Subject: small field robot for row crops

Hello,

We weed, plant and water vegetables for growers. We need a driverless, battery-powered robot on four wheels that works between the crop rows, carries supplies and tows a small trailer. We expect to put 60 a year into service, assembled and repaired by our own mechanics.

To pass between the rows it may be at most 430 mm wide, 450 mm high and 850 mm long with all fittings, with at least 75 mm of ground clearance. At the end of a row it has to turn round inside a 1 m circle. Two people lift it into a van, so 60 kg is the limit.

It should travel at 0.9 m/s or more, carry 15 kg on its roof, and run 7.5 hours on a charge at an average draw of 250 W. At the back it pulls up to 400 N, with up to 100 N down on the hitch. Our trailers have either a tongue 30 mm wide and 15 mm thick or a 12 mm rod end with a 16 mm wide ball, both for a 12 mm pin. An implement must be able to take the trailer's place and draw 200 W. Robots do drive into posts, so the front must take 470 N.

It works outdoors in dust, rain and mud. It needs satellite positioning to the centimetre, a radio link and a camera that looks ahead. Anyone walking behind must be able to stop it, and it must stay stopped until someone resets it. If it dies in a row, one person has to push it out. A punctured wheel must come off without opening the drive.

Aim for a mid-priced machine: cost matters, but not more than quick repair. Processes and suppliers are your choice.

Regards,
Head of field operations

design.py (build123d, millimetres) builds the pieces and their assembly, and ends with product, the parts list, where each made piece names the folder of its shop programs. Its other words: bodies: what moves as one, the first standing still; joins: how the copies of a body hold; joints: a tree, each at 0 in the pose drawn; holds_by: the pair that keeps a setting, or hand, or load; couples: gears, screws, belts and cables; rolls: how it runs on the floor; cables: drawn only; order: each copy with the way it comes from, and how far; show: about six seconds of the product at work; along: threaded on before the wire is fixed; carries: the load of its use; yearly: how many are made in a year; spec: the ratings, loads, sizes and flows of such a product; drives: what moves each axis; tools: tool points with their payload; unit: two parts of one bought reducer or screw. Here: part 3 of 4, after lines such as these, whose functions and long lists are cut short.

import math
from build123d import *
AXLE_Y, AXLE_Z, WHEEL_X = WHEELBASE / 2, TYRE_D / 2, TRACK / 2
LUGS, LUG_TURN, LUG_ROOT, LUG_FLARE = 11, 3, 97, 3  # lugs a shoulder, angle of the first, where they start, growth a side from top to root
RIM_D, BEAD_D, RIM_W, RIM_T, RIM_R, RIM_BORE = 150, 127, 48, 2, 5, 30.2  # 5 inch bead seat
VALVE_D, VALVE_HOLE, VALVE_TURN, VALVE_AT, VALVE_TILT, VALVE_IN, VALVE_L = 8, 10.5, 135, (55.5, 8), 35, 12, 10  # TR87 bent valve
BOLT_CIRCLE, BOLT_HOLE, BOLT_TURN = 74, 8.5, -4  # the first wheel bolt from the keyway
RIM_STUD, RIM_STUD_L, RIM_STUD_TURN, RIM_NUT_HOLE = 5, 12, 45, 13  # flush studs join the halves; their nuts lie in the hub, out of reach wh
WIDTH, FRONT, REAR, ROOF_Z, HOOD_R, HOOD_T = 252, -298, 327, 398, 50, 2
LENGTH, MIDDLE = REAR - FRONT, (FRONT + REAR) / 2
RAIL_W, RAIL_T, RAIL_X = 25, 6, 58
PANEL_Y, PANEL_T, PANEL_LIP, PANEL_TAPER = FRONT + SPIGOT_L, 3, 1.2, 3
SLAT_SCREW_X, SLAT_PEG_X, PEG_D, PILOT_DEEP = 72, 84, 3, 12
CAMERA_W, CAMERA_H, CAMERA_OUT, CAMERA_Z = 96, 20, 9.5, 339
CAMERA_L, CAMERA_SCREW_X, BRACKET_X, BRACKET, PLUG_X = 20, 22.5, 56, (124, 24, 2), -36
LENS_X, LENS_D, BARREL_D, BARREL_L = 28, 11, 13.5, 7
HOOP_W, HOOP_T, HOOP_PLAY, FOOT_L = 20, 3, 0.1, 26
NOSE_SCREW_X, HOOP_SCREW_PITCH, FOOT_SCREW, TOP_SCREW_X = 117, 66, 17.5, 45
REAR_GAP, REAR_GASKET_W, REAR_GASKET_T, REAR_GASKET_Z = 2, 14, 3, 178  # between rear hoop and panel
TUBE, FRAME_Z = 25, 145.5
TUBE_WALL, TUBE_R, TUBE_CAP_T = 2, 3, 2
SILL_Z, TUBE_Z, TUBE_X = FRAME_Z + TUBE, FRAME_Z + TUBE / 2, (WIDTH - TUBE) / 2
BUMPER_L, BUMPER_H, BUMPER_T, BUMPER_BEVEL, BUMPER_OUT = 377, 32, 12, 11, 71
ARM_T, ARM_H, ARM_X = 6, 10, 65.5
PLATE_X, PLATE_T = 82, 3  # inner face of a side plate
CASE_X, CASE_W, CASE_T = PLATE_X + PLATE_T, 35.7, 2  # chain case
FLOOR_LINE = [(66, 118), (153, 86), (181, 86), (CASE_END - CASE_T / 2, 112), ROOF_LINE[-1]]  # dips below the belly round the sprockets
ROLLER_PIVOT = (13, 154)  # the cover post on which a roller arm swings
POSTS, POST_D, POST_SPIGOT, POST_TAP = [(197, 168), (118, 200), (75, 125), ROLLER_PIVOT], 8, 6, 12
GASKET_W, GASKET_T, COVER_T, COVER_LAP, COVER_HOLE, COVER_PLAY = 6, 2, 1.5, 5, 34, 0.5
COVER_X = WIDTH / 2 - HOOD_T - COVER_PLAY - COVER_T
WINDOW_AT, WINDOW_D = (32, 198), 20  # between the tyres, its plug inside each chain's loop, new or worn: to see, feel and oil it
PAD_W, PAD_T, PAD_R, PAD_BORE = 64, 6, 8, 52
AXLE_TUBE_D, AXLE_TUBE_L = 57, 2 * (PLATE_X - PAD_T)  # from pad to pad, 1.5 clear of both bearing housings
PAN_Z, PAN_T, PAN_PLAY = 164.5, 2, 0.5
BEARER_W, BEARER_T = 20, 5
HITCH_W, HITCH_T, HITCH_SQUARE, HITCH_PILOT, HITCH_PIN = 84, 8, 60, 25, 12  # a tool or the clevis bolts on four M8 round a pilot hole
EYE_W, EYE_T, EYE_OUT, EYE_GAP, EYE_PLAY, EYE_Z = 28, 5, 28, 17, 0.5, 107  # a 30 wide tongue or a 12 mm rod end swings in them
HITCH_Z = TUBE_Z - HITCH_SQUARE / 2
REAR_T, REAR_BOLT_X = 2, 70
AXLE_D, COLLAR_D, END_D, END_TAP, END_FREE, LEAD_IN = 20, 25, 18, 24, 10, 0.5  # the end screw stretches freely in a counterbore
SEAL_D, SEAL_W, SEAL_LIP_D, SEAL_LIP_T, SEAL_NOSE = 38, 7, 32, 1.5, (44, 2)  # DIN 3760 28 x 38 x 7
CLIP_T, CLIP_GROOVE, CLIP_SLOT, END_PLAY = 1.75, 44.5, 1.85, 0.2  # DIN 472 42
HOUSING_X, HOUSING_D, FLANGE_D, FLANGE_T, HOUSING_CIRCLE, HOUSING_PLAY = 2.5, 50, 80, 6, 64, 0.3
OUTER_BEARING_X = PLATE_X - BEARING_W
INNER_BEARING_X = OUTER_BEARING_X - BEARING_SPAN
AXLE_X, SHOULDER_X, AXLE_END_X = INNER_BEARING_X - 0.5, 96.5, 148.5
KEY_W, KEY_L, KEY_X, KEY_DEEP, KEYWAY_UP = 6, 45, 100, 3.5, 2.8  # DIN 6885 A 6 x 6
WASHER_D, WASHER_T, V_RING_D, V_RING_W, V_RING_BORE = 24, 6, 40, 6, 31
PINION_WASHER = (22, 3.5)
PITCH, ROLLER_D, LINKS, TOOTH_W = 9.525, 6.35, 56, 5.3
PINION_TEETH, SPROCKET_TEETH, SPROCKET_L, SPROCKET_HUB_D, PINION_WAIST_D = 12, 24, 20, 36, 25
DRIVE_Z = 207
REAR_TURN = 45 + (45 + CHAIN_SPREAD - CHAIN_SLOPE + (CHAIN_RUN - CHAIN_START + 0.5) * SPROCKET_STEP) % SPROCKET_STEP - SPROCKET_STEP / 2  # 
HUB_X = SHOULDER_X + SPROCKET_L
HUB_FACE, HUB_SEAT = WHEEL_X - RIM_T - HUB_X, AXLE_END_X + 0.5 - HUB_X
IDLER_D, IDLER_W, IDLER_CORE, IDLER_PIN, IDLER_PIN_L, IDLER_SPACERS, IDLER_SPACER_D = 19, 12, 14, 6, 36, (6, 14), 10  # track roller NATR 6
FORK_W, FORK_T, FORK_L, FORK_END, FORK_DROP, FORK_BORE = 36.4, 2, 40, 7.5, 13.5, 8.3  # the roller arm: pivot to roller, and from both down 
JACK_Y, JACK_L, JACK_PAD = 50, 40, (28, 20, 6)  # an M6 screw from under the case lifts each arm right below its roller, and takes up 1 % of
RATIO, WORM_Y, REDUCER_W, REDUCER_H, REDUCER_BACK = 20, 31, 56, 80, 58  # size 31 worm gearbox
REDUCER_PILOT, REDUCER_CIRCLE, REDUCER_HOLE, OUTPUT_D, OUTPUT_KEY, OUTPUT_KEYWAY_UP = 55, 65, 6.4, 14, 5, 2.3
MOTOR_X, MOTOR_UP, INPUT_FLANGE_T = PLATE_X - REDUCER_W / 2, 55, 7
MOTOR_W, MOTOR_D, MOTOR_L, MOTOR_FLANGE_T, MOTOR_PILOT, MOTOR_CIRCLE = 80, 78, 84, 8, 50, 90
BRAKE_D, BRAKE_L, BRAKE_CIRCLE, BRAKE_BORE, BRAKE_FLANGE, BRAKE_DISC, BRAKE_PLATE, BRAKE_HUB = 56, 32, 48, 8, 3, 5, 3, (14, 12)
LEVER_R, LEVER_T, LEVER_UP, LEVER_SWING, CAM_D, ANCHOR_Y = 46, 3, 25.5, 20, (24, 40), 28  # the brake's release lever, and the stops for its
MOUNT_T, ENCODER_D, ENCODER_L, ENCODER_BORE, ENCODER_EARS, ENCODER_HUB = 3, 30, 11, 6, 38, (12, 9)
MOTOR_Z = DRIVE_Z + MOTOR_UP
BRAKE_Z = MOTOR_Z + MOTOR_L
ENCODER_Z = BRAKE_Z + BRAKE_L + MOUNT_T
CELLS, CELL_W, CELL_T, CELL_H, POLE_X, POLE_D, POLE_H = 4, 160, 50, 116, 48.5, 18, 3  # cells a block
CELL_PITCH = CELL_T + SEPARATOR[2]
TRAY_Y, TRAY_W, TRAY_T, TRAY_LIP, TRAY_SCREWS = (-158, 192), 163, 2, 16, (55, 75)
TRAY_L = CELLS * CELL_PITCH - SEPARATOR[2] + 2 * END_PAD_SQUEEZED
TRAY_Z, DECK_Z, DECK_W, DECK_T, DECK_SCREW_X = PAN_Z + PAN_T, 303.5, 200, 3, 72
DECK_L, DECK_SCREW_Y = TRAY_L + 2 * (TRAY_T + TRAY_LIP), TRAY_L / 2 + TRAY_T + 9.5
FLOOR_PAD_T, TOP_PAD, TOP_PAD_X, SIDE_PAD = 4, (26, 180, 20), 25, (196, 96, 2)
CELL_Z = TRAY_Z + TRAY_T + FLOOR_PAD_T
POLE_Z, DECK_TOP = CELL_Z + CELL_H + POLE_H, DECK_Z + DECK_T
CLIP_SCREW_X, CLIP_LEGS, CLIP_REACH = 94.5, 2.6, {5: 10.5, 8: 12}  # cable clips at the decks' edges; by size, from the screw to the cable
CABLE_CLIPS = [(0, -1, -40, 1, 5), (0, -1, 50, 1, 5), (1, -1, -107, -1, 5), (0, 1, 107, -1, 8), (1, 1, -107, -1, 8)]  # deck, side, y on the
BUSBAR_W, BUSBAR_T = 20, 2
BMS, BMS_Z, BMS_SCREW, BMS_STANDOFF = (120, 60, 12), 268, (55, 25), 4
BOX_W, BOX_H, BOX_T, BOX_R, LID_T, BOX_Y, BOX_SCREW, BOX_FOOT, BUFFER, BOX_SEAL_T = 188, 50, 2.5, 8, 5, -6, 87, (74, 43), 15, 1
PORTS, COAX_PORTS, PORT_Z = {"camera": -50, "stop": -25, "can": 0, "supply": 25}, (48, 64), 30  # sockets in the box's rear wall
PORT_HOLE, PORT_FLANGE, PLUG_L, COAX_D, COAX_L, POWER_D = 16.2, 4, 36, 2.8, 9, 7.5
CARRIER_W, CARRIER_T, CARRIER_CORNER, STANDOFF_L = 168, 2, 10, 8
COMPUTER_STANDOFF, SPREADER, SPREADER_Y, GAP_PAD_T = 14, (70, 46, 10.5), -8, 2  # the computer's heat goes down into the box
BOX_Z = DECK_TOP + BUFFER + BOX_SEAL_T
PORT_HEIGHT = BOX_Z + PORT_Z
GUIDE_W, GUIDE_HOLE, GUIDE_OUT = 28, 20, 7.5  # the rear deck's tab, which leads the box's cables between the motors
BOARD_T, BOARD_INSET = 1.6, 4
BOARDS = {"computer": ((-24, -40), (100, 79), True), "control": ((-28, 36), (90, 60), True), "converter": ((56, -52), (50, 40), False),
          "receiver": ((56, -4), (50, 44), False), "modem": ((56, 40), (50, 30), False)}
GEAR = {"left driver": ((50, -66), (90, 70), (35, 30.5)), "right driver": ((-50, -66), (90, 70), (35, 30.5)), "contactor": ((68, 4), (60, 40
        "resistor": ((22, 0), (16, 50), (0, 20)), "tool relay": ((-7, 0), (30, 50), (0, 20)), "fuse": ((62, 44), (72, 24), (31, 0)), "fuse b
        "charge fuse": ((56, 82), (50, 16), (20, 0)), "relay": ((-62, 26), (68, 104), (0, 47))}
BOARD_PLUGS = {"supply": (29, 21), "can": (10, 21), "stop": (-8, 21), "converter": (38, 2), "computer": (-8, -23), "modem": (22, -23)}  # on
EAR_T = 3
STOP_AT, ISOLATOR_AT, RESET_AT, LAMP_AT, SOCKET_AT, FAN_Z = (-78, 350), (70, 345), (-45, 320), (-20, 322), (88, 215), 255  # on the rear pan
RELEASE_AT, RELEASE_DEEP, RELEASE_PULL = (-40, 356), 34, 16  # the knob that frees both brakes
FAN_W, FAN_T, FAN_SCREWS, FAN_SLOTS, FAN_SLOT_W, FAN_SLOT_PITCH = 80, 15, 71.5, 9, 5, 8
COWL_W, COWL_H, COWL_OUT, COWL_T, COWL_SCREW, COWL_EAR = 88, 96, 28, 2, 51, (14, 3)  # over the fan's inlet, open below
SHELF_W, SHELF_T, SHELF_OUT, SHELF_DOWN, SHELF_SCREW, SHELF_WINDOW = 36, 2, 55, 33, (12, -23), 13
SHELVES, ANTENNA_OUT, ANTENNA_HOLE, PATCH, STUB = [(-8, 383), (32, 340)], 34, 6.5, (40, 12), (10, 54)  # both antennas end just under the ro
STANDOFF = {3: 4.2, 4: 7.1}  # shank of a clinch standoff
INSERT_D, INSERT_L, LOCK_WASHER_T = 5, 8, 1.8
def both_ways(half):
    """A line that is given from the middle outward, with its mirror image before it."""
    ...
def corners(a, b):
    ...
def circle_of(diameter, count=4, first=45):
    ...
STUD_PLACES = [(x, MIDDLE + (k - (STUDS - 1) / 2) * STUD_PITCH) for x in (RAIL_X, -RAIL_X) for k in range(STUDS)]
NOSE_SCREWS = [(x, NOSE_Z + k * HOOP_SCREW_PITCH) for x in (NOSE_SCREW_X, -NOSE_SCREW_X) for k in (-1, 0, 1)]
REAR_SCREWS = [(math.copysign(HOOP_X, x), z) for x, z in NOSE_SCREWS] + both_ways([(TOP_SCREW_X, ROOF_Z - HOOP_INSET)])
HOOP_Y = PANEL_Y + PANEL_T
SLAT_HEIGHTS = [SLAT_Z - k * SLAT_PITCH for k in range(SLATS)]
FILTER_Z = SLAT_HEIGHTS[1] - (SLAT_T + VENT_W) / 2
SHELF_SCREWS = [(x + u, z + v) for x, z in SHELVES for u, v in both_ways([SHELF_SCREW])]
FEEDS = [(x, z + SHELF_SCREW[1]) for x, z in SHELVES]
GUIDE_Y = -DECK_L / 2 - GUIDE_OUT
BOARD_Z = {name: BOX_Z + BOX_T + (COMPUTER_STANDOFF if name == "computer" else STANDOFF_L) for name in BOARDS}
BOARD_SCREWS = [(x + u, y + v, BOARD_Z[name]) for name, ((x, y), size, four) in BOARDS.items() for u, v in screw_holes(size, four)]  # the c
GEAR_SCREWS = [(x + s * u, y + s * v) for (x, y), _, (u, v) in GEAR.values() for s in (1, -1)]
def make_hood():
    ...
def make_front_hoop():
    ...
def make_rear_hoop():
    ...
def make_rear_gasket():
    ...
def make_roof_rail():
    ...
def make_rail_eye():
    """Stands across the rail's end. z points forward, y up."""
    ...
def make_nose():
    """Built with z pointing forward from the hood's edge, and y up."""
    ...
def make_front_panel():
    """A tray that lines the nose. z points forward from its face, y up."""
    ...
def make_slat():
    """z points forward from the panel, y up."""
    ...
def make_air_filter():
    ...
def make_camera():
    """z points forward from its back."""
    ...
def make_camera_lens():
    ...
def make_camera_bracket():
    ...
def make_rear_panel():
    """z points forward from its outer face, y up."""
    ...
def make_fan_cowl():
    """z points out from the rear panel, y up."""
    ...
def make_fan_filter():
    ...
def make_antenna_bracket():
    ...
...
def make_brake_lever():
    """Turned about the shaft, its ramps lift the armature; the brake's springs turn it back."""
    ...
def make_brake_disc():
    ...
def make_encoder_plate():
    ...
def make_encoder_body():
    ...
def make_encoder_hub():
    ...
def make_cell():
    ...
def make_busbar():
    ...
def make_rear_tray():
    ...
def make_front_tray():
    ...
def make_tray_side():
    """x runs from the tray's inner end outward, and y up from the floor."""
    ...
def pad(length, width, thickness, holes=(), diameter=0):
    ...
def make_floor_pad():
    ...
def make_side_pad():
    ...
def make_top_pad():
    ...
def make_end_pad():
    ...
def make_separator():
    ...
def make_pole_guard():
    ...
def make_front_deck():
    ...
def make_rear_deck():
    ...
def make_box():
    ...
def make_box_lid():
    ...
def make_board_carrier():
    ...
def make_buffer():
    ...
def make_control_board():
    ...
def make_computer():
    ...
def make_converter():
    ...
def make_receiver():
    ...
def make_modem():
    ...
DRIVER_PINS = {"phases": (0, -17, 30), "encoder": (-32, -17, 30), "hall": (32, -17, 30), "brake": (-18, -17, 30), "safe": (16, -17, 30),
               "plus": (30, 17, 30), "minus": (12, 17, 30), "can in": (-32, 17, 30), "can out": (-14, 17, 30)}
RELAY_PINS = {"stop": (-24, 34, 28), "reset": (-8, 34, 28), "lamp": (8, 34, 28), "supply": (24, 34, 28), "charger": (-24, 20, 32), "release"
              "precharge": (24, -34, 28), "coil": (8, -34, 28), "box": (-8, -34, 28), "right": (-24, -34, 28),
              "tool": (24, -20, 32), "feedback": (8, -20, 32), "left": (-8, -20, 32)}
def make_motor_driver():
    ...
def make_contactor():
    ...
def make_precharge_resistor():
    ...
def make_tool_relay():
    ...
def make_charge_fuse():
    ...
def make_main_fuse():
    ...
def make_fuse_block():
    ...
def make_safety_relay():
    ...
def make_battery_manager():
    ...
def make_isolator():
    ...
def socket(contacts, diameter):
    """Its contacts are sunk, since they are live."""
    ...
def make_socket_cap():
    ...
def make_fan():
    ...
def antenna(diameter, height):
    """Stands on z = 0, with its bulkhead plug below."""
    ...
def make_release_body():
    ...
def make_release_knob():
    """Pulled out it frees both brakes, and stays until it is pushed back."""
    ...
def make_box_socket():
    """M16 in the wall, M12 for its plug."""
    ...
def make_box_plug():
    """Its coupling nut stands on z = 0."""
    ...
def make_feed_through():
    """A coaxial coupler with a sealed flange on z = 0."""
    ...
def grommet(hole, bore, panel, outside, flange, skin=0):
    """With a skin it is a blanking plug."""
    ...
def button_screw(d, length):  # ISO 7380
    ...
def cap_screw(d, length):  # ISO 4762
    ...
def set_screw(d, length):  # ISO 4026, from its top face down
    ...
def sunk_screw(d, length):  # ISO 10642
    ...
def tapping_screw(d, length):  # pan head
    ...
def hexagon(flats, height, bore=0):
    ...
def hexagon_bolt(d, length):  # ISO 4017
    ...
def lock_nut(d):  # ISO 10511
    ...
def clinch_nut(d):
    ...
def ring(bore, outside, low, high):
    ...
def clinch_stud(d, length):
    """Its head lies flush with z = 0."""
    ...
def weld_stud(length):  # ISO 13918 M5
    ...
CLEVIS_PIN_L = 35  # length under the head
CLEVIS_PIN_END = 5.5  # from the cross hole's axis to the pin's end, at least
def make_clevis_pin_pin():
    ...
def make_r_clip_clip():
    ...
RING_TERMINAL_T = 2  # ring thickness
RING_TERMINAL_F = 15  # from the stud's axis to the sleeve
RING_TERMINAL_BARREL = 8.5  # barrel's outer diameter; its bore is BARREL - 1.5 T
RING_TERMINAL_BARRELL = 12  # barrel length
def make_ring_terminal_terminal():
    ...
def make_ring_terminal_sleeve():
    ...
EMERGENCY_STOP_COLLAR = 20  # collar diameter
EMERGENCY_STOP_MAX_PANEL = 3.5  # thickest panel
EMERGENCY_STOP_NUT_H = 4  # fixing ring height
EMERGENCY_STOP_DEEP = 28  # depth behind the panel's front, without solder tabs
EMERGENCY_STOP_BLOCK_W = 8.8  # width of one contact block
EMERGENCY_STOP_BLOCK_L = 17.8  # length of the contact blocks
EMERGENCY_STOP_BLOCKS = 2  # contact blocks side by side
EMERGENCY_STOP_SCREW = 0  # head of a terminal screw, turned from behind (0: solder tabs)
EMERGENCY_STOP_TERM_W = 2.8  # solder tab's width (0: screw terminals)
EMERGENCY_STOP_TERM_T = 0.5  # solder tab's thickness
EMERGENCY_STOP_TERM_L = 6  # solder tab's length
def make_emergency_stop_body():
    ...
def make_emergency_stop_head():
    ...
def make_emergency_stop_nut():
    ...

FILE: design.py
def make_emergency_stop_contacts():
    top = -EMERGENCY_STOP_MAX_PANEL - EMERGENCY_STOP_NUT_H - 2
    with BuildPart() as contacts:
        with Locations((0, 0, top - 3)):
            Box(EMERGENCY_STOP_COLLAR, EMERGENCY_STOP_COLLAR, 6)  # coupling on the body's end
        fillet(contacts.edges().filter_by(Axis.Z), 2)
        with Locations((0, 0, (top - 6 - EMERGENCY_STOP_DEEP) / 2)):
            with GridLocations(EMERGENCY_STOP_BLOCK_W, 0, EMERGENCY_STOP_BLOCKS, 1):
                Box(EMERGENCY_STOP_BLOCK_W - 0.3, EMERGENCY_STOP_BLOCK_L, EMERGENCY_STOP_DEEP + top - 6)
        if EMERGENCY_STOP_SCREW:
            with GridLocations(EMERGENCY_STOP_BLOCK_W, EMERGENCY_STOP_BLOCK_L, EMERGENCY_STOP_BLOCKS, 2):
                with Locations((0, 0, 8 - EMERGENCY_STOP_DEEP)):
                    Box(4.5, 12, 4.5, mode=Mode.SUBTRACT)  # the wire goes in at the block's end
            with GridLocations(EMERGENCY_STOP_BLOCK_W, EMERGENCY_STOP_BLOCK_L - 10, EMERGENCY_STOP_BLOCKS, 2):
                with Locations((0, 0, -EMERGENCY_STOP_DEEP)):
                    Cylinder(EMERGENCY_STOP_SCREW / 2 + 0.5, 6, mode=Mode.SUBTRACT)
                with Locations((0, 0, 2.2 - EMERGENCY_STOP_DEEP)):
                    Cylinder(EMERGENCY_STOP_SCREW / 2, 2.4)  # terminal screw, sunk
                with Locations((0, 0, 1 - EMERGENCY_STOP_DEEP)):
                    Box(EMERGENCY_STOP_SCREW, 1, 1.6, mode=Mode.SUBTRACT)
        else:
            with Locations((0, 0, -EMERGENCY_STOP_DEEP - EMERGENCY_STOP_TERM_L / 2)):
                with GridLocations(EMERGENCY_STOP_BLOCK_W, EMERGENCY_STOP_BLOCK_L - 1.6 * EMERGENCY_STOP_TERM_W, EMERGENCY_STOP_BLOCKS, 2):
                    Box(EMERGENCY_STOP_TERM_W, EMERGENCY_STOP_TERM_T, EMERGENCY_STOP_TERM_L)
    return contacts.part


PANEL_PUSH_BUTTON_BARREL = 16  # barrel thread, major diameter
PANEL_PUSH_BUTTON_HEAD = 18  # head diameter
PANEL_PUSH_BUTTON_HEAD_H = 2  # head height
PANEL_PUSH_BUTTON_BUTTON = 12  # button diameter
PANEL_PUSH_BUTTON_RAISE = 0.3  # how far the button stands above the head
PANEL_PUSH_BUTTON_TRAVEL = 2.5  # button travel
PANEL_PUSH_BUTTON_THREAD_L = 15  # threaded length behind the panel's front
PANEL_PUSH_BUTTON_DEPTH = 26  # depth behind the panel's front, without the tabs
PANEL_PUSH_BUTTON_TABS = [[-4.0, 0], [0, 0], [4.0, 0]]  # tabs' places, x and y
PANEL_PUSH_BUTTON_TAB_L = 7  # tab length
PANEL_PUSH_BUTTON_NUT = 18  # nut across flats
PANEL_PUSH_BUTTON_PANEL = 2  # panel thickness for which the nut is drawn
PANEL_PUSH_BUTTON_RING = []  # diameter of the light ring, on lit sizes

def make_panel_push_button_body():
    with BuildPart() as body:
        with Locations((0, 0, PANEL_PUSH_BUTTON_HEAD_H / 2)):
            Cylinder(PANEL_PUSH_BUTTON_HEAD / 2, PANEL_PUSH_BUTTON_HEAD_H)
        chamfer(body.edges().sort_by(Axis.Z)[-1], 0.8)
        with Locations((0, 0, -PANEL_PUSH_BUTTON_THREAD_L / 2)):
            Cylinder(PANEL_PUSH_BUTTON_BARREL / 2, PANEL_PUSH_BUTTON_THREAD_L)
        with Locations((0, 0, -PANEL_PUSH_BUTTON_DEPTH / 2)):
            Cylinder(PANEL_PUSH_BUTTON_BARREL / 2 - 1, PANEL_PUSH_BUTTON_DEPTH)  # plastic switch block
        with Locations(*[(x, y, -PANEL_PUSH_BUTTON_DEPTH - PANEL_PUSH_BUTTON_TAB_L / 2) for x, y in PANEL_PUSH_BUTTON_TABS]):
            Box(0.5, 2.2 if PANEL_PUSH_BUTTON_BARREL < 14 else 2.8, PANEL_PUSH_BUTTON_TAB_L)
        with Locations(*[Location((x, y, -PANEL_PUSH_BUTTON_DEPTH - PANEL_PUSH_BUTTON_TAB_L + 2), (0, 90, 0)) for x, y in PANEL_PUSH_BUTTON_TABS]):
            Cylinder(0.6, 1, mode=Mode.SUBTRACT)
        for ring in PANEL_PUSH_BUTTON_RING:  # light ring round the button
            with Locations((0, 0, PANEL_PUSH_BUTTON_HEAD_H)):
                Cylinder(ring / 2, 0.5, mode=Mode.SUBTRACT)
        with Locations((0, 0, PANEL_PUSH_BUTTON_HEAD_H - 2.6 - PANEL_PUSH_BUTTON_TRAVEL)):
            Cylinder(PANEL_PUSH_BUTTON_BUTTON / 2 + 0.1, 9, align=(Align.CENTER, Align.CENTER, Align.MIN), mode=Mode.SUBTRACT)
    return body.part


def make_panel_push_button_button():
    with BuildPart() as button:
        with Locations((0, 0, PANEL_PUSH_BUTTON_HEAD_H - 2.5)):
            Cylinder(PANEL_PUSH_BUTTON_BUTTON / 2, 2.5 + PANEL_PUSH_BUTTON_RAISE, align=(Align.CENTER, Align.CENTER, Align.MIN))
        fillet(button.edges().sort_by(Axis.Z)[-1], 0.25)
    return button.part


def make_panel_push_button_nut():
    with BuildPart() as nut:
        with BuildSketch(Plane.XY.offset(-PANEL_PUSH_BUTTON_PANEL)):
            RegularPolygon(PANEL_PUSH_BUTTON_NUT / 2, 6, major_radius=False)
            Circle(PANEL_PUSH_BUTTON_BARREL / 2 + 0.04, mode=Mode.SUBTRACT)
        extrude(amount=-3)
    return nut.part


PILOT_LAMP_D = 12  # barrel's thread
PILOT_LAMP_HEAD = 14  # bezel diameter
PILOT_LAMP_HEADH = 2  # bezel height
PILOT_LAMP_LENS = 8  # lens diameter
PILOT_LAMP_DOME = 1.5  # lens stands above the bezel by
PILOT_LAMP_BARREL = 24  # barrel length behind the bezel
PILOT_LAMP_AF = 15  # nut across flats
PILOT_LAMP_NUT = 2.5  # nut thickness
PILOT_LAMP_PANEL = 2  # panel thickness that the nut is drawn for


def make_pilot_lamp_bezel():
    with BuildPart() as bezel:
        Cylinder(PILOT_LAMP_HEAD / 2, PILOT_LAMP_HEADH, align=(Align.CENTER, Align.CENTER, Align.MIN))
        chamfer(bezel.edges().group_by(Axis.Z)[-1], 0.35 * PILOT_LAMP_HEADH)
        Cylinder(PILOT_LAMP_D / 2, PILOT_LAMP_BARREL, align=(Align.CENTER, Align.CENTER, Align.MAX))
        chamfer(bezel.edges().group_by(Axis.Z)[0], 0.4)
        with Locations((0, 0, PILOT_LAMP_HEADH)):
            Cylinder(PILOT_LAMP_LENS / 2, PILOT_LAMP_HEADH + 2, align=(Align.CENTER, Align.CENTER, Align.MAX), mode=Mode.SUBTRACT)
    return bezel.part


def make_pilot_lamp_lens():
    with BuildPart() as lens:
        with Locations((0, 0, -2)):
            Cylinder(PILOT_LAMP_LENS / 2 - 0.03, PILOT_LAMP_HEADH + PILOT_LAMP_DOME + 2, align=(Align.CENTER, Align.CENTER, Align.MIN))
        fillet(lens.edges().group_by(Axis.Z)[-1], 0.95 * PILOT_LAMP_DOME)
    return lens.part


def make_pilot_lamp_nut():
    with BuildPart() as nut:
        with BuildSketch(Plane.XY.offset(-PILOT_LAMP_PANEL - PILOT_LAMP_NUT)):
            RegularPolygon(PILOT_LAMP_AF / 2, 6, major_radius=False)
            Circle(PILOT_LAMP_D / 2 + 0.03, mode=Mode.SUBTRACT)
        extrude(amount=PILOT_LAMP_NUT)
    return nut.part


P_CLIP_NYLON_W = 10  # width of the band
P_CLIP_NYLON_T = 1.2  # thickness of the band
P_CLIP_NYLON_BEND = 1  # inner radius of the upper leg's bend
P_CLIP_NYLON_HOLE = 4.4  # screw hole


def p_clip(d):
    end = CLIP_REACH[d] + P_CLIP_NYLON_W / 2
    r, b = d / 2 + P_CLIP_NYLON_T / 2, P_CLIP_NYLON_BEND + P_CLIP_NYLON_T / 2  # to the middle of the band: the loop, the upper leg's bend
    zl, zu = r + P_CLIP_NYLON_T / 2, 1.5 * P_CLIP_NYLON_T + 0.2
    fall = math.asin((zl - zu - b) / (r + b))
    xb = (r + b) * math.cos(fall)
    deg = math.degrees(fall)
    with BuildPart() as band:
        with BuildLine(Plane.XZ) as path:
            Line((end, P_CLIP_NYLON_T / 2), (0, P_CLIP_NYLON_T / 2))
            CenterArc((0, zl), r, -90, -270 - deg)
            CenterArc((xb, zu + b), b, 180 - deg, 90 + deg)
            Line((xb, zu), (end, zu))
        with BuildSketch(Plane(origin=(end, 0, P_CLIP_NYLON_T / 2), x_dir=(0, 1, 0), z_dir=(-1, 0, 0))):
            Rectangle(P_CLIP_NYLON_W, P_CLIP_NYLON_T)
        sweep(path=path.line)
        with Locations((CLIP_REACH[d], 0)):
            Cylinder(P_CLIP_NYLON_HOLE / 2, 10, mode=Mode.SUBTRACT)
        fillet(band.edges().filter_by(Axis.Z).group_by(Axis.X)[-1], 0.4 * P_CLIP_NYLON_W)  # the legs' rounded ends
    return band.part


# ---- Places

def across(side, x, y=0, z=0, turn=0):
    """z points outward on that side (1 left, -1 right); x is turned up from the rear."""
    return Plane((side * x, y, z), x_dir=Vector(0, 1, 0).rotate(Axis.X, turn), z_dir=(side, 0, 0)).location


def forward(y, x=0, z=0):
    return Plane((x, y, z), x_dir=(1, 0, 0), z_dir=(0, -1, 0)).location


def rearward(y, x=0, z=0):
    return Plane((x, y, z), x_dir=(-1, 0, 0), z_dir=(0, 1, 0)).location


def flats(inner, thickness):
    """The places of a left and a right piece that are drawn as seen from the left."""
    return [across(1, inner), across(1, -inner - thickness)]


def on_axles(x):
    return [across(side, x, end * AXLE_Y, AXLE_Z) for side, end in WHEELS]


def on_wheels(x):
    return [across(side, x, end * AXLE_Y, AXLE_Z, 45 + end * (REAR_TURN - 45)) for side, end in WHEELS]


def on_outputs(x):
    return [across(side, x, 0, DRIVE_Z, 90) for side in SIDES]


def on_idlers(front, rear):
    return [across(side, rear if end > 0 else front, end * IDLER_AT.X, IDLER_AT.Y) for side, end in WHEELS]


def on_motors(z):
    return [Location((side * MOTOR_X, WORM_Y, z), (0, 0, 90 - 90 * side)) for side in SIDES]


def spread(places, points):
    return [place * Pos(*point) for place in places for point in points]


def at(places, piece):
    return [place * piece for place in places]


SIDES, FLIP = (1, -1), Rot(180, 0, 0)
WHEELS = [(side, end) for side in SIDES for end in (-1, 1)]  # front left, rear left, front right, rear right
CHAIN_X = {-1: SHOULDER_X + TOOTH_W / 2, 1: HUB_X - TOOTH_W / 2}
CELL_Y = [middle + (k - (CELLS - 1) / 2) * CELL_PITCH for middle in TRAY_Y for k in range(CELLS)]
END_CELLS = [0, CELLS - 1, CELLS, 2 * CELLS - 1]
POLES = [(x, y, POLE_Z + (RING_TERMINAL_T if x > 0 and k in END_CELLS else BUSBAR_T)) for k, y in enumerate(CELL_Y) for x in (POLE_X, -POLE_X)]
BOX_MIDDLE, PANEL_OUT = TRAY_Y[0] + BOX_Y, REAR + REAR_T
CAMERA_BACK = PANEL_Y + CAMERA_L - CAMERA_OUT
HOOP_FEET = [(x, y) for y in (HOOP_Y + FOOT_SCREW, REAR - REAR_GAP - FOOT_SCREW) for x in (TUBE_X, -TUBE_X)]
HITCH_Y, BOX_BACK = REAR + HITCH_T + EYE_T + EYE_OUT, BOX_MIDDLE + BOX_W / 2
FORK_X, IDLER_AT = CASE_X + POST_L / 2, on_fork(FORK_L, 0, FORK_TURN)
IDLER_STACK = FORK_X - (IDLER_W + sum(IDLER_SPACERS)) / 2  # the spacers set each idler under its chain
IDLER_X = {-1: IDLER_STACK + IDLER_SPACERS[0] + IDLER_W / 2, 1: IDLER_STACK + sum(IDLER_SPACERS) + IDLER_W / 2}
SPACER_X = {-1: IDLER_X[-1] + IDLER_W / 2, 1: IDLER_STACK + IDLER_SPACERS[0]}  # of the long one

if __name__ == "__main__":
    trays = [Pos(0, y, TRAY_Z) for y in TRAY_Y]
    decks = [Pos(0, y, DECK_Z) for y in TRAY_Y]
    tray_sides = [Plane(((side * (TRAY_W + TRAY_T) - end * TRAY_T) / 2, TRAY_Y[end > 0] - end * (TRAY_L / 2 + TRAY_T), 0), x_dir=(0, end, 0), z_dir=(end, 0, 0)).location for side, end in WHEELS]
    box = Pos(0, BOX_MIDDLE, BOX_Z)
    boards = {name: Pos(x, BOX_MIDDLE + y, BOARD_Z[name]) for name, ((x, y), *_) in BOARDS.items()}
    gear = {name: Pos(x, TRAY_Y[1] + y, DECK_TOP) for name, ((x, y), *_) in GEAR.items()}
    ports = [rearward(BOX_BACK, x, PORT_HEIGHT) for x in PORTS.values()]
    feeds = [(rearward(BOX_BACK, x, PORT_HEIGHT), BOX_T) for x in COAX_PORTS] + [(rearward(PANEL_OUT, x, z), REAR_T) for x, z in FEEDS]
    rims = [place * Rot(0, 0, BOLT_TURN) for place in on_wheels(WHEEL_X)]
    tyres = [across(1, side * WHEEL_X, end * AXLE_Y, AXLE_Z, LUG_TURN + (side < 0) * 180 / LUGS) for side, end in WHEELS]
    chains = [Plane((side * CHAIN_X[end], 0, 0), x_dir=(0, end, 0), z_dir=(end, 0, 0)).location for side, end in WHEELS]
    forks = [Location((side * FORK_X, end * ROLLER_PIVOT[0], ROLLER_PIVOT[1]), (0, 0, 90 - 90 * end)) * Rot(FORK_TURN, 0, 0) for side, end in WHEELS]
    jack_pads = [Location((side * CASE_X, end * JACK_Y, FLOOR_LINE[0][1] + CASE_T / 2), (0, 0, 90 - 90 * side)) for side, end in WHEELS]
    hood_screws = [Pos(x, y, FRAME_Z) * FLIP for x, y in HOOP_FEET]
    panel_nuts = [forward(REAR - TUBE, side * REAR_BOLT_X, TUBE_Z) for side in SIDES]
    poles = [Pos(*pole) for pole in POLES]
    box_feet = spread([box], corners(*BOX_FOOT))
    standoffs = [box * Pos(x, y, BOX_T) for x, y, _ in BOARD_SCREWS]
    posts = [(side, y, z) for side in SIDES for y, z in both_ways(POSTS)]
    stop, isolator, reset, lamp, release = (rearward(PANEL_OUT, *place) for place in (STOP_AT, ISOLATOR_AT, RESET_AT, LAMP_AT, RELEASE_AT))
    sockets = [rearward(PANEL_OUT, side * SOCKET_AT[0], SOCKET_AT[1]) for side in SIDES]
    antennas = [Pos(x, PANEL_OUT + ANTENNA_OUT, z) for x, z in SHELVES]
    bms = rearward(TRAY_Y[0] + TRAY_L / 2, 0, BMS_Z)
    fan_screws = corners(FAN_SCREWS / 2, FAN_SCREWS / 2)
    hitch = Location((0, HITCH_Y, EYE_Z + EYE_GAP / 2 + EYE_T), (0, 0, 90))
    lugs = [Pos(POLE_X, CELL_Y[k], POLE_Z) for k in END_CELLS]
    clip_screws = [Plane((side * CLIP_SCREW_X, TRAY_Y[on] + y, DECK_Z + DECK_T * (up > 0)), x_dir=(-side, 0, 0), z_dir=(0, 0, up)).location for on, side, y, up, _ in CABLE_CLIPS]
    clips = {size: [place * Pos(-reach, 0) for place, (*_, d) in zip(clip_screws, CABLE_CLIPS) if d == size] for size, reach in CLIP_REACH.items()}
    bracket = forward(CAMERA_BACK + BRACKET[2], 0, CAMERA_Z)

    assembly = Compound(children=[
        *at(flats(PLATE_X, PLATE_T), make_side_plate()),  # Side plate
        *at(on_axles(PLATE_X - PAD_T), make_axle_pad()),  # Axle pad
        *at([across(1, -AXLE_TUBE_L / 2, end * AXLE_Y, AXLE_Z) for end in (-1, 1)], make_axle_tube()),  # Axle tube
        *at(flats(CASE_X, CASE_W), make_case_roof()),  # Case roof
        *at(flats(CASE_X, CASE_W), make_case_floor()),  # Case floor
        *at(jack_pads, make_jack_pad()),  # Jack pad
        *at([across(side, CASE_X, y, z) for side, y, z in posts], make_cover_post()),  # Cover post
        across(1, -CROSS_L / 2, FRONT + TUBE / 2, TUBE_Z) * make_front_tube(),  # Front tube-1
        across(1, -CROSS_L / 2, REAR - TUBE / 2, TUBE_Z) * make_rear_tube(),  # Rear tube-1
        *at([rearward(FRONT + TUBE_CAP_T, side * TUBE_X, TUBE_Z) * Rot(0, 0, 90) for side in SIDES], make_front_outrigger()),  # Front outrigger
        *at([forward(REAR - TUBE_CAP_T, side * TUBE_X, TUBE_Z) * Rot(0, 0, 90) for side in SIDES], make_rear_outrigger()),  # Rear outrigger
        *at([forward(y, side * TUBE_X, TUBE_Z) for y in (FRONT + TUBE_CAP_T, REAR) for side in SIDES], make_tube_cap()),  # Tube cap
        *at([place * FLIP for place in hood_screws + panel_nuts], make_tube_spacer()),  # Tube spacer
        *at([Pos(0, middle + y, PAN_Z - BEARER_T / 2) for middle in TRAY_Y for y in (-TRAY_SCREWS[1], TRAY_SCREWS[1])], make_floor_bearer()),  # Floor bearer
        *at([Pos(side * ARM_X, FRONT - (BUMPER_OUT - BUMPER_T) / 2, FRAME_Z + ARM_H / 2) for side in SIDES], make_bumper_arm()),  # Bumper arm
        Pos(0, FRONT - BUMPER_OUT, FRAME_Z + ARM_H / 2) * make_bumper(),  # Bumper-1
        rearward(REAR, 0, HITCH_Z) * make_hitch_plate(),  # Hitch plate-1
        rearward(REAR + HITCH_T, 0, HITCH_Z) * make_clevis_plate(),  # Clevis plate-1
        *at(spread([rearward(REAR + HITCH_T + EYE_T, 0, HITCH_Z)], corners(HITCH_SQUARE / 2, HITCH_SQUARE / 2)), hexagon_bolt(8, 16)),  # Clevis bolt
        *at([Pos(0, HITCH_Y, EYE_Z + z) for z in (EYE_GAP / 2, -EYE_GAP / 2 - EYE_T)], make_hitch_eye()),  # Hitch eye
        hitch * make_clevis_pin_pin(),  # Hitch pin-1
        hitch * Pos(0, 0, CLEVIS_PIN_END - CLEVIS_PIN_L) * Rot(0, 0, -90) * make_r_clip_clip(),  # Hitch clip-1
        Pos(0, 0, PAN_Z) * make_belly_pan(),  # Belly pan-1

        *at(on_axles(HOUSING_X), make_bearing_housing()),  # Bearing housing
        *at(spread(on_axles(CASE_X + FLANGE_T), circle_of(HOUSING_CIRCLE)), sunk_screw(6, 16)),  # Housing screw
        *at([place * FLIP for place in on_axles(HOUSING_X + HOUSING_L - SEAL_LIP_T)], make_shaft_seal()),  # Shaft seal
        *at(on_axles(OUTER_BEARING_X) + on_axles(INNER_BEARING_X), make_outer_ring()),  # Bearing outer ring
        *at(on_axles(OUTER_BEARING_X) + on_axles(INNER_BEARING_X), make_inner_ring()),  # Bearing inner ring
        *at(on_axles(HOUSING_X + CLIP_Z - CLIP_T), make_circlip()),  # Circlip
        *at(on_axles(HOUSING_X), make_end_cap()),  # End cap
        *at(on_wheels(AXLE_X), make_axle()),  # Axle
        *at(on_wheels(PLATE_X), make_seal_sleeve()),  # Seal sleeve
        *at(spread(on_wheels(AXLE_X), [(END_D / 2 - KEY_DEEP, 0, KEY_AT)]), parallel_key(KEY_W, KEY_L)),  # Axle key
        *at([place * Pos(0, 0, SPROCKET_L) * FLIP if end > 0 else place for place, (_, end) in zip(on_wheels(SHOULDER_X), WHEELS)], make_sprocket()),  # Sprocket
        *at(chains, make_chain()),  # Chain
        *at(forks, make_roller_arm()),  # Roller arm
        *at(on_idlers(FORK_X, FORK_X), make_idler_pin()),  # Idler pin
        *at(on_idlers(IDLER_X[-1], IDLER_X[1]), make_idler_core()),  # Idler core
        *at(on_idlers(IDLER_X[-1], IDLER_X[1]), make_idler_ring()),  # Idler ring
        *at(on_idlers(IDLER_STACK, IDLER_STACK), ring(IDLER_PIN + 0.2, IDLER_SPACER_D, 0, IDLER_SPACERS[0])),  # Short spacer
        *at(on_idlers(SPACER_X[-1], SPACER_X[1]), ring(IDLER_PIN + 0.2, IDLER_SPACER_D, 0, IDLER_SPACERS[1])),  # Long spacer
        *at([Pos(side * (CASE_X + CASE_W / 2), end * JACK_Y, JACK_TIP - JACK_L) * FLIP for side, end in WHEELS], hexagon_bolt(6, JACK_L)),  # Jack screw
        *at([place * FLIP for place in spread(jack_pads, [(CASE_W / 2, 0, -CASE_T)])], hexagon(10, 5.2, 6)),  # Jack nut
        *at(flats(COVER_X - GASKET_T, GASKET_T), make_cover_gasket()),  # Cover gasket
        *at(flats(COVER_X, COVER_T), make_chain_cover()),  # Chain cover
        *at([across(side, COVER_X + COVER_T, y, z) for side, y, z in posts], button_screw(4, 10)),  # Cover screw
        *at([across(side, COVER_X + COVER_T, end * WINDOW_AT[0], WINDOW_AT[1]) for side, end in WHEELS], grommet(WINDOW_D, WINDOW_D - 4, COVER_T, WINDOW_D + 4, 1.2, 1.2)),  # Window plug

        *at([across(1, side * MOTOR_X, 0, DRIVE_Z) for side in SIDES], make_reducer_housing()),  # Reducer housing
        *at(on_motors(MOTOR_Z), make_reducer_worm()),  # Reducer worm
        *at(on_outputs(MOTOR_X), make_reducer_output()),  # Reducer output
        *at(spread(on_outputs(CASE_X), circle_of(REDUCER_CIRCLE)), button_screw(6, 12)),  # Reducer screw
        *at(on_outputs(SHOULDER_X), make_pinion()),  # Double pinion
        *at(on_outputs(HUB_X + PINION_WASHER[1]), make_pinion_washer()),  # Pinion washer
        *at(on_outputs(HUB_X + PINION_WASHER[1]), sunk_screw(5, 16)),  # Pinion screw
        *at(on_motors(MOTOR_Z), make_motor_case()),  # Motor case
        *at(on_motors(MOTOR_Z), make_motor_stator()),  # Motor stator
        *at(on_motors(MOTOR_Z), make_motor_rotor()),  # Motor rotor
        *at(spread(on_motors(MOTOR_Z + MOTOR_FLANGE_T), circle_of(MOTOR_CIRCLE)), cap_screw(5, 16)),  # Motor screw
        *at(on_motors(BRAKE_Z), make_brake_body()),  # Brake body
        *at(on_motors(BRAKE_Z + 0.1), make_brake_disc()),  # Brake disc
        *at([place * Rot(0, 0, side * LEVER_SWING / 2) for place, side in zip(on_motors(BRAKE_Z + LEVER_UP), SIDES)], make_brake_lever()),  # Brake lever
        *at(on_motors(ENCODER_Z - MOUNT_T), make_encoder_plate()),  # Encoder plate
        *at(spread(on_motors(ENCODER_Z), BRAKE_SCREWS), cap_screw(3, 40)),  # Brake screw
        *at(on_motors(ENCODER_Z), make_encoder_body()),  # Encoder body
        *at(on_motors(ENCODER_Z + 0.5), make_encoder_hub()),  # Encoder hub
        *at([place * Location((ENCODER_BORE / 2 + 3, 0, 0), (0, 90, 0)) for place in on_motors(ENCODER_Z + 0.5 + ENCODER_HUB[1] / 2)], set_screw(3, 3)),  # Encoder set screw
        *at(spread(on_motors(ENCODER_Z + EAR_T), ENCODER_SCREWS), button_screw(3, 6)),  # Encoder screw

        *at(on_wheels(HUB_X), make_hub()),  # Hub
        *at(on_wheels(COVER_X + COVER_T), make_v_ring()),  # V-ring
        *at([place * FLIP for place in rims], make_inner_rim()),  # Inner rim
        *at(rims, make_outer_rim()),  # Outer rim
        *at([place * FLIP for place in spread(on_wheels(WHEEL_X + RIM_T), NUT_POCKETS)], clinch_stud(RIM_STUD, RIM_STUD_L)),  # Rim stud
        *at([place * FLIP for place in spread(on_wheels(WHEEL_X - RIM_T), NUT_POCKETS)], lock_nut(RIM_STUD)),  # Rim nut
        *at(tyres, make_tyre()),  # Tyre
        *at([place * Rot(0, 0, VALVE_TURN) for place in rims], make_inner_tube()),  # Inner tube
        *at([place * FLIP for place in spread(on_wheels(HUB_X + HUB_BACK), WHEEL_BOLTS)], hexagon_bolt(8, 20)),  # Wheel bolt
        *at(spread(on_wheels(WHEEL_X + RIM_T), WHEEL_BOLTS), hexagon(13, 6.8, 8)),  # Wheel nut
        *at(on_wheels(HUB_X + HUB_SEAT), make_axle_washer()),  # Axle washer
        *at(on_wheels(HUB_X + HUB_SEAT + WASHER_T) + poles, ring(6.5, 10.8, 0, LOCK_WASHER_T)),  # Lock washer
        *at(on_wheels(HUB_X + HUB_SEAT + WASHER_T + LOCK_WASHER_T), button_screw(6, 30)),  # Axle screw
        *at(on_wheels(HUB_X + HUB_L), make_hub_cap()),  # Hub cap

        trays[0] * make_front_tray(),  # Front tray-1
        trays[1] * make_rear_tray(),  # Rear tray-1
        *at(tray_sides, make_tray_side()),  # Tray side
        *at(spread(trays, [(x, y, TRAY_T) for x, y in corners(*TRAY_SCREWS)]), button_screw(5, 10)),  # Tray screw
        *at([place * Pos(0, 0, -TRAY_T) * FLIP for place in spread(decks, corners(DECK_SCREW_X, DECK_SCREW_Y))], clinch_nut(4)),  # Tray nut
        *at(spread(trays, [(0, 0, TRAY_T)]), make_floor_pad()),  # Floor pad
        *at([across(side, TRAY_W / 2 - SIDE_PAD[2], TRAY_Y[end > 0], CELL_Z + CELL_H / 2) for side, end in WHEELS], make_side_pad()),  # Side pad
        *at([facing(middle + end * TRAY_L / 2, 0, CELL_Z + CELL_H / 2) for middle in TRAY_Y for facing, end in ((rearward, -1), (forward, 1))], make_end_pad()),  # End pad
        *at([Location((0, y, CELL_Z), (0, 0, 180 * k)) for k, y in enumerate(CELL_Y)], make_cell()),  # Cell
        *at([rearward(y + CELL_T / 2, 0, CELL_Z + CELL_H / 2) for k, y in enumerate(CELL_Y, 1) if k % CELLS], make_separator()),  # Separator
        *at([Pos(x, middle + y, POLE_Z) for middle in TRAY_Y for x, y in ((-POLE_X, -CELL_PITCH), (POLE_X, 0), (-POLE_X, CELL_PITCH))], make_busbar()),  # Busbar
        *at(lugs, make_ring_terminal_terminal()),  # Cable lug
        *at(lugs, make_ring_terminal_sleeve()),  # Lug sleeve
        *at(spread(poles, [(0, 0, LOCK_WASHER_T)]), button_screw(6, 10)),  # Pole screw
        *at([Pos(0, y, POLE_Z + BUSBAR_T + LOCK_WASHER_T + 3.3) for y in TRAY_Y], make_pole_guard()),  # Pole guard
        *at(spread(decks, [(side * TOP_PAD_X, 0, -TOP_PAD[2]) for side in SIDES]), make_top_pad()),  # Top pad

        *at(spread([bms], corners(*BMS_SCREW)), ring(3, STANDOFF[3], 0, BMS_STANDOFF)),  # Tray standoff
        bms * Pos(0, 0, BMS_STANDOFF) * make_battery_manager(),  # Battery manager-1
        *at(spread([bms * Pos(0, 0, BMS_STANDOFF + 2)], corners(*BMS_SCREW)), button_screw(3, 5)),  # Manager screw
        decks[0] * make_front_deck(),  # Front deck-1
        decks[1] * make_rear_deck(),  # Rear deck-1
        *at(spread(decks, [(x, y, DECK_T) for x, y in corners(DECK_SCREW_X, DECK_SCREW_Y)]), button_screw(4, 8)),  # Deck screw
        rearward(TRAY_Y[1] + GUIDE_Y + DECK_T / 2, 0, PORT_HEIGHT) * grommet(GUIDE_HOLE, 15, DECK_T, 24, 2),  # Deck grommet-1
        *at(clips[5], p_clip(5)),  # Cable clip
        *at(clips[8], p_clip(8)),  # Power clip
        *at(spread(clip_screws, [(0, 0, CLIP_LEGS)]), button_screw(4, 12)),  # Clip screw
        *at([place * Pos(0, 0, -DECK_T) * FLIP for place in clip_screws], lock_nut(4)),  # Clip nut

        *at(spread(box_feet, [(0, 0, -BOX_SEAL_T - BUFFER)]), make_buffer()),  # Rubber mount
        *at([place * Pos(0, 0, -BOX_SEAL_T - BUFFER - DECK_T) * FLIP for place in box_feet], lock_nut(4)),  # Mount nut
        *at(box_feet, ring(4.1, 7, -BOX_SEAL_T, 0)),  # Stud seal
        box * make_box(),  # Electronics box-1
        box * Pos(0, 0, BOX_H) * make_box_lid(),  # Box lid-1
        *at(spread([box * Pos(0, 0, BOX_H + LID_T)], corners(BOX_SCREW, BOX_SCREW)), button_screw(4, 12)),  # Lid screw
        ports[0] * make_box_socket(),  # USB socket-1
        *at(ports[1:], make_box_socket()),  # Box socket
        *at(spread(ports, [(0, 0, PORT_FLANGE)]), make_box_plug()),  # Box plug
        *at([place for place, _ in feeds], make_feed_through()),  # Feed-through
        *at([place * Pos(0, 0, -wall) * FLIP for place, wall in feeds], hexagon(8, 2, 6)),  # Feed-through nut
        *at([place * Pos(0, 0, -BOX_T) * FLIP for place in ports], hexagon(20, 5, 16)),  # Port nut
        box * Pos(0, 0, BOX_T) * make_board_carrier(),  # Board carrier-1
        *at(spread(box_feet, [(0, 0, BOX_T + CARRIER_T)]), hexagon(7, 3.2, 4)),  # Carrier nut
        *at(standoffs[:4], ring(3, STANDOFF[3], 0, COMPUTER_STANDOFF)),  # Computer standoff
        *at(standoffs[4:], ring(3, STANDOFF[3], 0, STANDOFF_L)),  # Board standoff
        boards["computer"] * Pos(0, SPREADER_Y, CARRIER_T - COMPUTER_STANDOFF) * pad(*SPREADER[:2], GAP_PAD_T),  # Gap pad-1
        boards["computer"] * make_computer(),  # Computer-1
        boards["control"] * make_control_board(),  # Control board-1
        boards["converter"] * make_converter(),  # Converter-1
        boards["receiver"] * make_receiver(),  # RTK receiver-1
        boards["modem"] * make_modem(),  # Radio modem-1
        *at(spread([Pos(0, BOX_MIDDLE, BOARD_T)], BOARD_SCREWS), button_screw(3, 6)),  # Board screw

        *at([gear["left driver"], gear["right driver"]], make_motor_driver()),  # Motor driver
        gear["contactor"] * make_contactor(),  # Contactor-1
        gear["resistor"] * make_precharge_resistor(),  # Precharge resistor-1
        gear["fuse"] * make_main_fuse(),  # Main fuse-1
        gear["tool relay"] * make_tool_relay(),  # Tool relay-1
        gear["charge fuse"] * make_charge_fuse(),  # Charge fuse-1
        gear["fuse block"] * make_fuse_block(),  # Fuse block-1
        gear["relay"] * make_safety_relay(),  # Safety relay-1
        *at(spread([decks[1] * Pos(0, 0, DECK_T + EAR_T)], GEAR_SCREWS), button_screw(4, 8)),  # Switchgear screw
        *at([place * FLIP for place in spread([decks[1]], GEAR_SCREWS)], clinch_nut(4)),  # Switchgear nut

        forward(PANEL_OUT) * make_rear_panel(),  # Rear panel-1
        *at([rearward(PANEL_OUT, side * REAR_BOLT_X, TUBE_Z) for side in SIDES], button_screw(5, 35)),  # Panel bolt
        *at(hood_screws + panel_nuts, ring(5.3, 10, 0, 1)),  # Spacer washer
        *at(spread(panel_nuts, [(0, 0, 1)]), lock_nut(5)),  # Panel nut
        stop * make_emergency_stop_body(),  # Stop button body-1
        stop * make_emergency_stop_head(),  # Stop button head-1
        stop * make_emergency_stop_nut(),  # Stop button nut-1
        stop * make_emergency_stop_contacts(),  # Stop button contacts-1
        isolator * make_isolator(),  # Isolator-1
        isolator * hexagon(27, 4, 22),  # Isolator nut-1
        reset * make_panel_push_button_body(),  # Reset button body-1
        reset * make_panel_push_button_button(),  # Reset button-1
        reset * make_panel_push_button_nut(),  # Reset button nut-1
        lamp * make_pilot_lamp_bezel(),  # Lamp bezel-1
        lamp * make_pilot_lamp_lens(),  # Lamp lens-1
        lamp * make_pilot_lamp_nut(),  # Lamp nut-1
        release * make_release_body(),  # Release body-1
        release * make_release_knob(),  # Release knob-1
        release * Pos(0, 0, -REAR_T) * FLIP * hexagon(18, 3, 16),  # Release nut-1
        sockets[0] * socket(4, 2.5),  # Charge socket-1
        sockets[1] * socket(3, 2.5),  # Tool socket-1
        *at(sockets, hexagon(23, 2, 20)),  # Socket nut
        *at(sockets, make_socket_cap()),  # Socket cap
        forward(REAR, 0, FAN_Z) * make_fan(),  # Fan-1
        *at(spread([rearward(PANEL_OUT, 0, FAN_Z)], fan_screws), button_screw(4, 25)),  # Fan screw
        *at(spread([forward(REAR - FAN_T, 0, FAN_Z)], fan_screws), lock_nut(4)),  # Fan nut
        rearward(PANEL_OUT, 0, FAN_Z) * make_fan_cowl(),  # Fan cowl-1
        rearward(PANEL_OUT, 0, FAN_Z) * make_fan_filter(),  # Fan filter-1
        *at([rearward(PANEL_OUT + COWL_EAR[1], side * COWL_SCREW, FAN_Z) for side in SIDES], button_screw(4, 12)),  # Cowl screw
        *at([forward(REAR, side * COWL_SCREW, FAN_Z) for side in SIDES], lock_nut(4)),  # Cowl nut
        *at([Pos(x, PANEL_OUT, z) for x, z in SHELVES], make_antenna_bracket()),  # Antenna bracket
        *at([rearward(PANEL_OUT + SHELF_T, x, z) for x, z in SHELF_SCREWS], button_screw(4, 10)),  # Shelf screw
        *at([forward(REAR, x, z) for x, z in SHELF_SCREWS], lock_nut(4)),  # Shelf nut
        antennas[0] * antenna(*PATCH),  # Satellite antenna-1
        antennas[1] * antenna(*STUB),  # Radio antenna-1
        *at([place * Pos(0, 0, -SHELF_T) * FLIP for place in antennas], hexagon(8, 2, 6)),  # Antenna nut

        make_hood(),  # Hood-1
        Pos(0, HOOP_Y) * make_front_hoop(),  # Front hoop-1
        Pos(0, REAR - REAR_GAP) * Rot(0, 0, 180) * make_rear_hoop(),  # Rear hoop-1
        rearward(REAR - REAR_GAP) * make_rear_gasket(),  # Rear gasket-1
        *at([Pos(x, y, SILL_Z + HOOP_T) for x, y in HOOP_FEET], clinch_nut(5)),  # Foot nut
        *at(spread(hood_screws, [(0, 0, 1)]), button_screw(5, 35)),  # Hood screw
        *at([forward(REAR, x, z) for x, z in REAR_SCREWS], ring(4, STANDOFF[4], 0, REAR_GAP + HOOP_T)),  # Hoop standoff
        *at([rearward(PANEL_OUT, x, z) for x, z in REAR_SCREWS], button_screw(4, 8)),  # Rear screw
        *at([Pos(side * RAIL_X, MIDDLE, ROOF_Z) for side in SIDES], make_roof_rail()),  # Roof rail
        *at([forward(y, side * RAIL_X, ROOF_Z + RAIL_T) for side in SIDES for y in (FRONT + RAIL_T, REAR)], make_rail_eye()),  # Rail eye
        *at([Pos(x, y, ROOF_Z) * FLIP for x, y in STUD_PLACES], weld_stud(12)),  # Rail stud
        *at([Pos(x, y, ROOF_Z - HOOD_T) * FLIP for x, y in STUD_PLACES], ring(5.3, 15, 0, 1)),  # Rail washer
        *at([Pos(x, y, ROOF_Z - HOOD_T - 1) * FLIP for x, y in STUD_PLACES], lock_nut(5)),  # Rail nut
        forward(FRONT) * make_nose(),  # Nose-1
        *at([rearward(PANEL_Y, x, z) for x, z in NOSE_SCREWS], ring(4, INSERT_D, -INSERT_L, 0)),  # Nose insert
        *at([rearward(HOOP_Y + HOOP_T, x, z) for x, z in NOSE_SCREWS], button_screw(4, 12)),  # Nose screw
        forward(PANEL_Y) * make_front_panel(),  # Front panel-1
        *at([forward(PANEL_Y, 0, z) for z in SLAT_HEIGHTS], make_slat()),  # Slat
        *at([rearward(HOOP_Y, side * SLAT_SCREW_X, z) for z in SLAT_HEIGHTS for side in SIDES], tapping_screw(3.5, 13)),  # Slat screw
        rearward(HOOP_Y, 0, FILTER_Z) * make_air_filter(),  # Air filter-1
        forward(CAMERA_BACK, 0, CAMERA_Z) * make_camera(),  # Camera-1
        *at([forward(PANEL_Y - CAMERA_OUT - BARREL_L + 2, side * LENS_X, CAMERA_Z) for side in SIDES], make_camera_lens()),  # Camera lens
        bracket * make_camera_bracket(),  # Camera bracket-1
        *at(spread([bracket * FLIP], both_ways([(CAMERA_SCREW_X, 0)])), button_screw(3, 6)),  # Camera screw
        *at(spread([bracket * FLIP], both_ways([(BRACKET_X, 0)])), tapping_screw(2.9, 9.5)),  # Bracket screw
    ])


# ---- The product

STEEL, SHEET, BAR = "mild steel S235", "aluminium 5052-H32", "aluminium 6061-T6"
BLACK, ORANGE = "#151515 paint", "#f26f1c paint"


def made(names, material, finish, **more):
    return {name: {"folder": name.lower().replace(" ", "_"), "material": material, "finish": finish, **more} for name in names}


def standard(size, *names, **more):
    return {name: {"bought": size, **more} for name in names}


def unit(sold_as, *parts):
    """parts: name, material, finish, grams, and its threads if it has any."""
    return {name: {"bought": sold_as, "material": material, "finish": finish, "grams": grams, **({"threads": threads[0]} if threads else {})}
            for name, material, finish, grams, *threads in parts}


def thread(d, pitch, places, start, end, male=False):
    """Threads along z at these places."""
    return [{"male": male, "d": d, "pitch": pitch, "from": [x, y, start], "to": [x, y, end]} for x, y in places]


def copies(name, count, first=1):
    return [f"{name}-{k}" for k in range(first, first + count)]


def share(name, each, k):
    """The copies that belong to the k-th of several like units."""
    return copies(name, each, each * (k - 1) + 1)


def put(names, way=None, travel=40):
    return {"put": [names] if isinstance(names, str) else names, **({"from": way, "travel": travel} if way else {})}


def group(name, *steps):
    return {"group": name, "steps": list(steps)}


def joined(how, one, others):
    return [[one, other, how] for other in ([others] if isinstance(others, str) else others)]


def lead(d, colour, *line, ends=("chassis", "chassis")):
    """A cable along these corners, bent to 3.2 diameters; ends: the bodies that its ends are fast to."""
    points, through = [Vector(*p) for p in line], []
    ways = [(b - a).normalized() for a, b in zip(points, points[1:])]
    through.append((points[0], ways[0]))
    for corner, before, after in zip(points[1:], ways, ways[1:]):
        cut = 3.2 * d * math.tan(math.radians(before.get_angle(after)) / 2)
        through += [(corner - before * cut, before), (corner + after * cut, after)]
    through.append((points[-1], ways[-1]))
    bodies = [ends[0], *["chassis"] * (len(through) - 2), ends[1]]
    return {"d": d, "finish": f"{colour} rubber", "through": [[body, [round(v, 2) for v in p], [round(v, 3) for v in w]] for body, (p, w) in zip(bodies, through)]}


def pin(unit_name, pins, name):
    (x, y), (u, v, z) = GEAR[unit_name][0], pins[name]
    return x + u, TRAY_Y[1] + y + v, DECK_TOP + z


def over(start, end, z, *via):
    """Corners up from one terminal, across at height z, and down on another."""
    return start, (*start[:2], z), *[(x, y, z) for x, y in via], (*end[:2], z), end


def down(end, z):
    return (*end[:2], z), end


def in_box(board, x, y, up=0):
    (u, v), *_ = BOARDS[board]
    return u + x, BOX_MIDDLE + v + y, BOARD_Z[board] + BOARD_T + up


def plug(name):
    return in_box("control", *BOARD_PLUGS[name])


def port(name):
    """Corners from outside into this plug on the box."""
    return [(PORTS[name], BOX_BACK + PORT_FLANGE + PLUG_L + out, PORT_HEIGHT) for out in (17, 0)]


def tail(x, end, d, colour, behind=9):
    """From the back of a socket to its board."""
    return lead(d, colour, (x, BOX_BACK - behind, PORT_HEIGHT), (x, BOX_BACK - behind - 6, PORT_HEIGHT), *down(end, PORT_HEIGHT))


def guided(x, z):
    """Corners through the rear deck's grommet, this far off its middle, and on between the motors."""
    return (x, TRAY_Y[1] + GUIDE_Y + 22, PORT_HEIGHT + z), (x, 22, PORT_HEIGHT + z)


def motor_leads(side, driver):
    x, outlet, z = side * MOTOR_X, side * (MOTOR_X + OUTLET_R), MOTOR_Z + OUTLET_Z
    return [lead(7, "orange", *over((outlet, WORM_Y + 8, z), pin(driver, DRIVER_PINS, "phases"), 362, (outlet, 82))),
            lead(4, "grey", *over((outlet, WORM_Y - 8, z), pin(driver, DRIVER_PINS, "hall"), 372, (outlet, 72))),
            lead(3.5, "grey", (x - side * (ENCODER_D / 2 + 4), WORM_Y, ENCODER_Z + 4), (side * 21, WORM_Y, ENCODER_Z + 4), (side * 21, 72, ENCODER_Z + 4),
                 *down(pin(driver, DRIVER_PINS, "encoder"), ENCODER_Z + 4)),
            lead(3, "black", (x, WORM_Y + BRAKE_D / 2, BRAKE_Z + 17), (x, 74, BRAKE_Z + 17), (x, 88, 347), *down(pin(driver, DRIVER_PINS, "brake"), 347))]


def release_cable(side, name):
    """From a brake's lever through the stop for its sheath to the knob."""
    x, z, knob = side * (MOTOR_X - LEVER_R), BRAKE_Z + LEVER_UP - 0.5, (RELEASE_AT[0] + 2.2 * side, PANEL_OUT - RELEASE_DEEP, RELEASE_AT[1])
    eye = Vector(side * MOTOR_X, WORM_Y, z) + Vector(-side * LEVER_R, 0).rotate(Axis.Z, side * LEVER_SWING / 2)
    return lead(4, "black", tuple(eye), (x, WORM_Y + ANCHOR_Y - 8, z), (x, 70, z), (2.2 * side - 12, 104, 390), (2.2 * side - 12, 170, 390), (knob[0], 226, 390), (knob[0], 280, knob[2]), knob,
                ends=(f"{name} brake lever", "release knob"))


def lug(k, x=None):
    """Corners from the k-th cell's lug out to the side."""
    z = POLE_Z + RING_TERMINAL_BARREL / 2
    return [(POLE_X + RING_TERMINAL_F + RING_TERMINAL_BARRELL, CELL_Y[k], z), *[(x, CELL_Y[k], z)] * bool(x)]


def manager(side, up, x, back=0):
    """Corners from the side into the battery management unit."""
    y = TRAY_Y[0] + TRAY_L / 2 + BMS_STANDOFF + 7 + back
    return (side * x, y, BMS_Z + up), (side * (BMS[0] / 2 - 10), y, BMS_Z + up)


def tap(side, y, lane, up, back, *via):
    """A sensing wire from the cells' top at y, along this lane beside them, to the battery management unit."""
    return lead(1.6, "white", (side * (POLE_X + POLE_D / 2), y, POLE_Z + 1), *(via or [(side * lane, y, POLE_Z - 3.5)]), *manager(side, up, lane, back))


def socket_lead(d, colour, side, shift, end, z):
    x, low, y = side * SOCKET_AT[0], SOCKET_AT[1] + shift, 286 + shift
    return lead(d, colour, (x, PANEL_OUT - 12, low), (x, y, low), (side * 108, y, low + 45), (side * 108, y, z), *down(end, z))


def stop_lead(shift):
    """One channel, from its contact block."""
    x, y, z = pin("relay", RELAY_PINS, "stop")
    return lead(3.5, "yellow", (STOP_AT[0] + shift, PANEL_OUT - EMERGENCY_STOP_DEEP, STOP_AT[1]), (STOP_AT[0] + shift, 274, STOP_AT[1]), *down((x + shift, y, z), STOP_AT[1]))
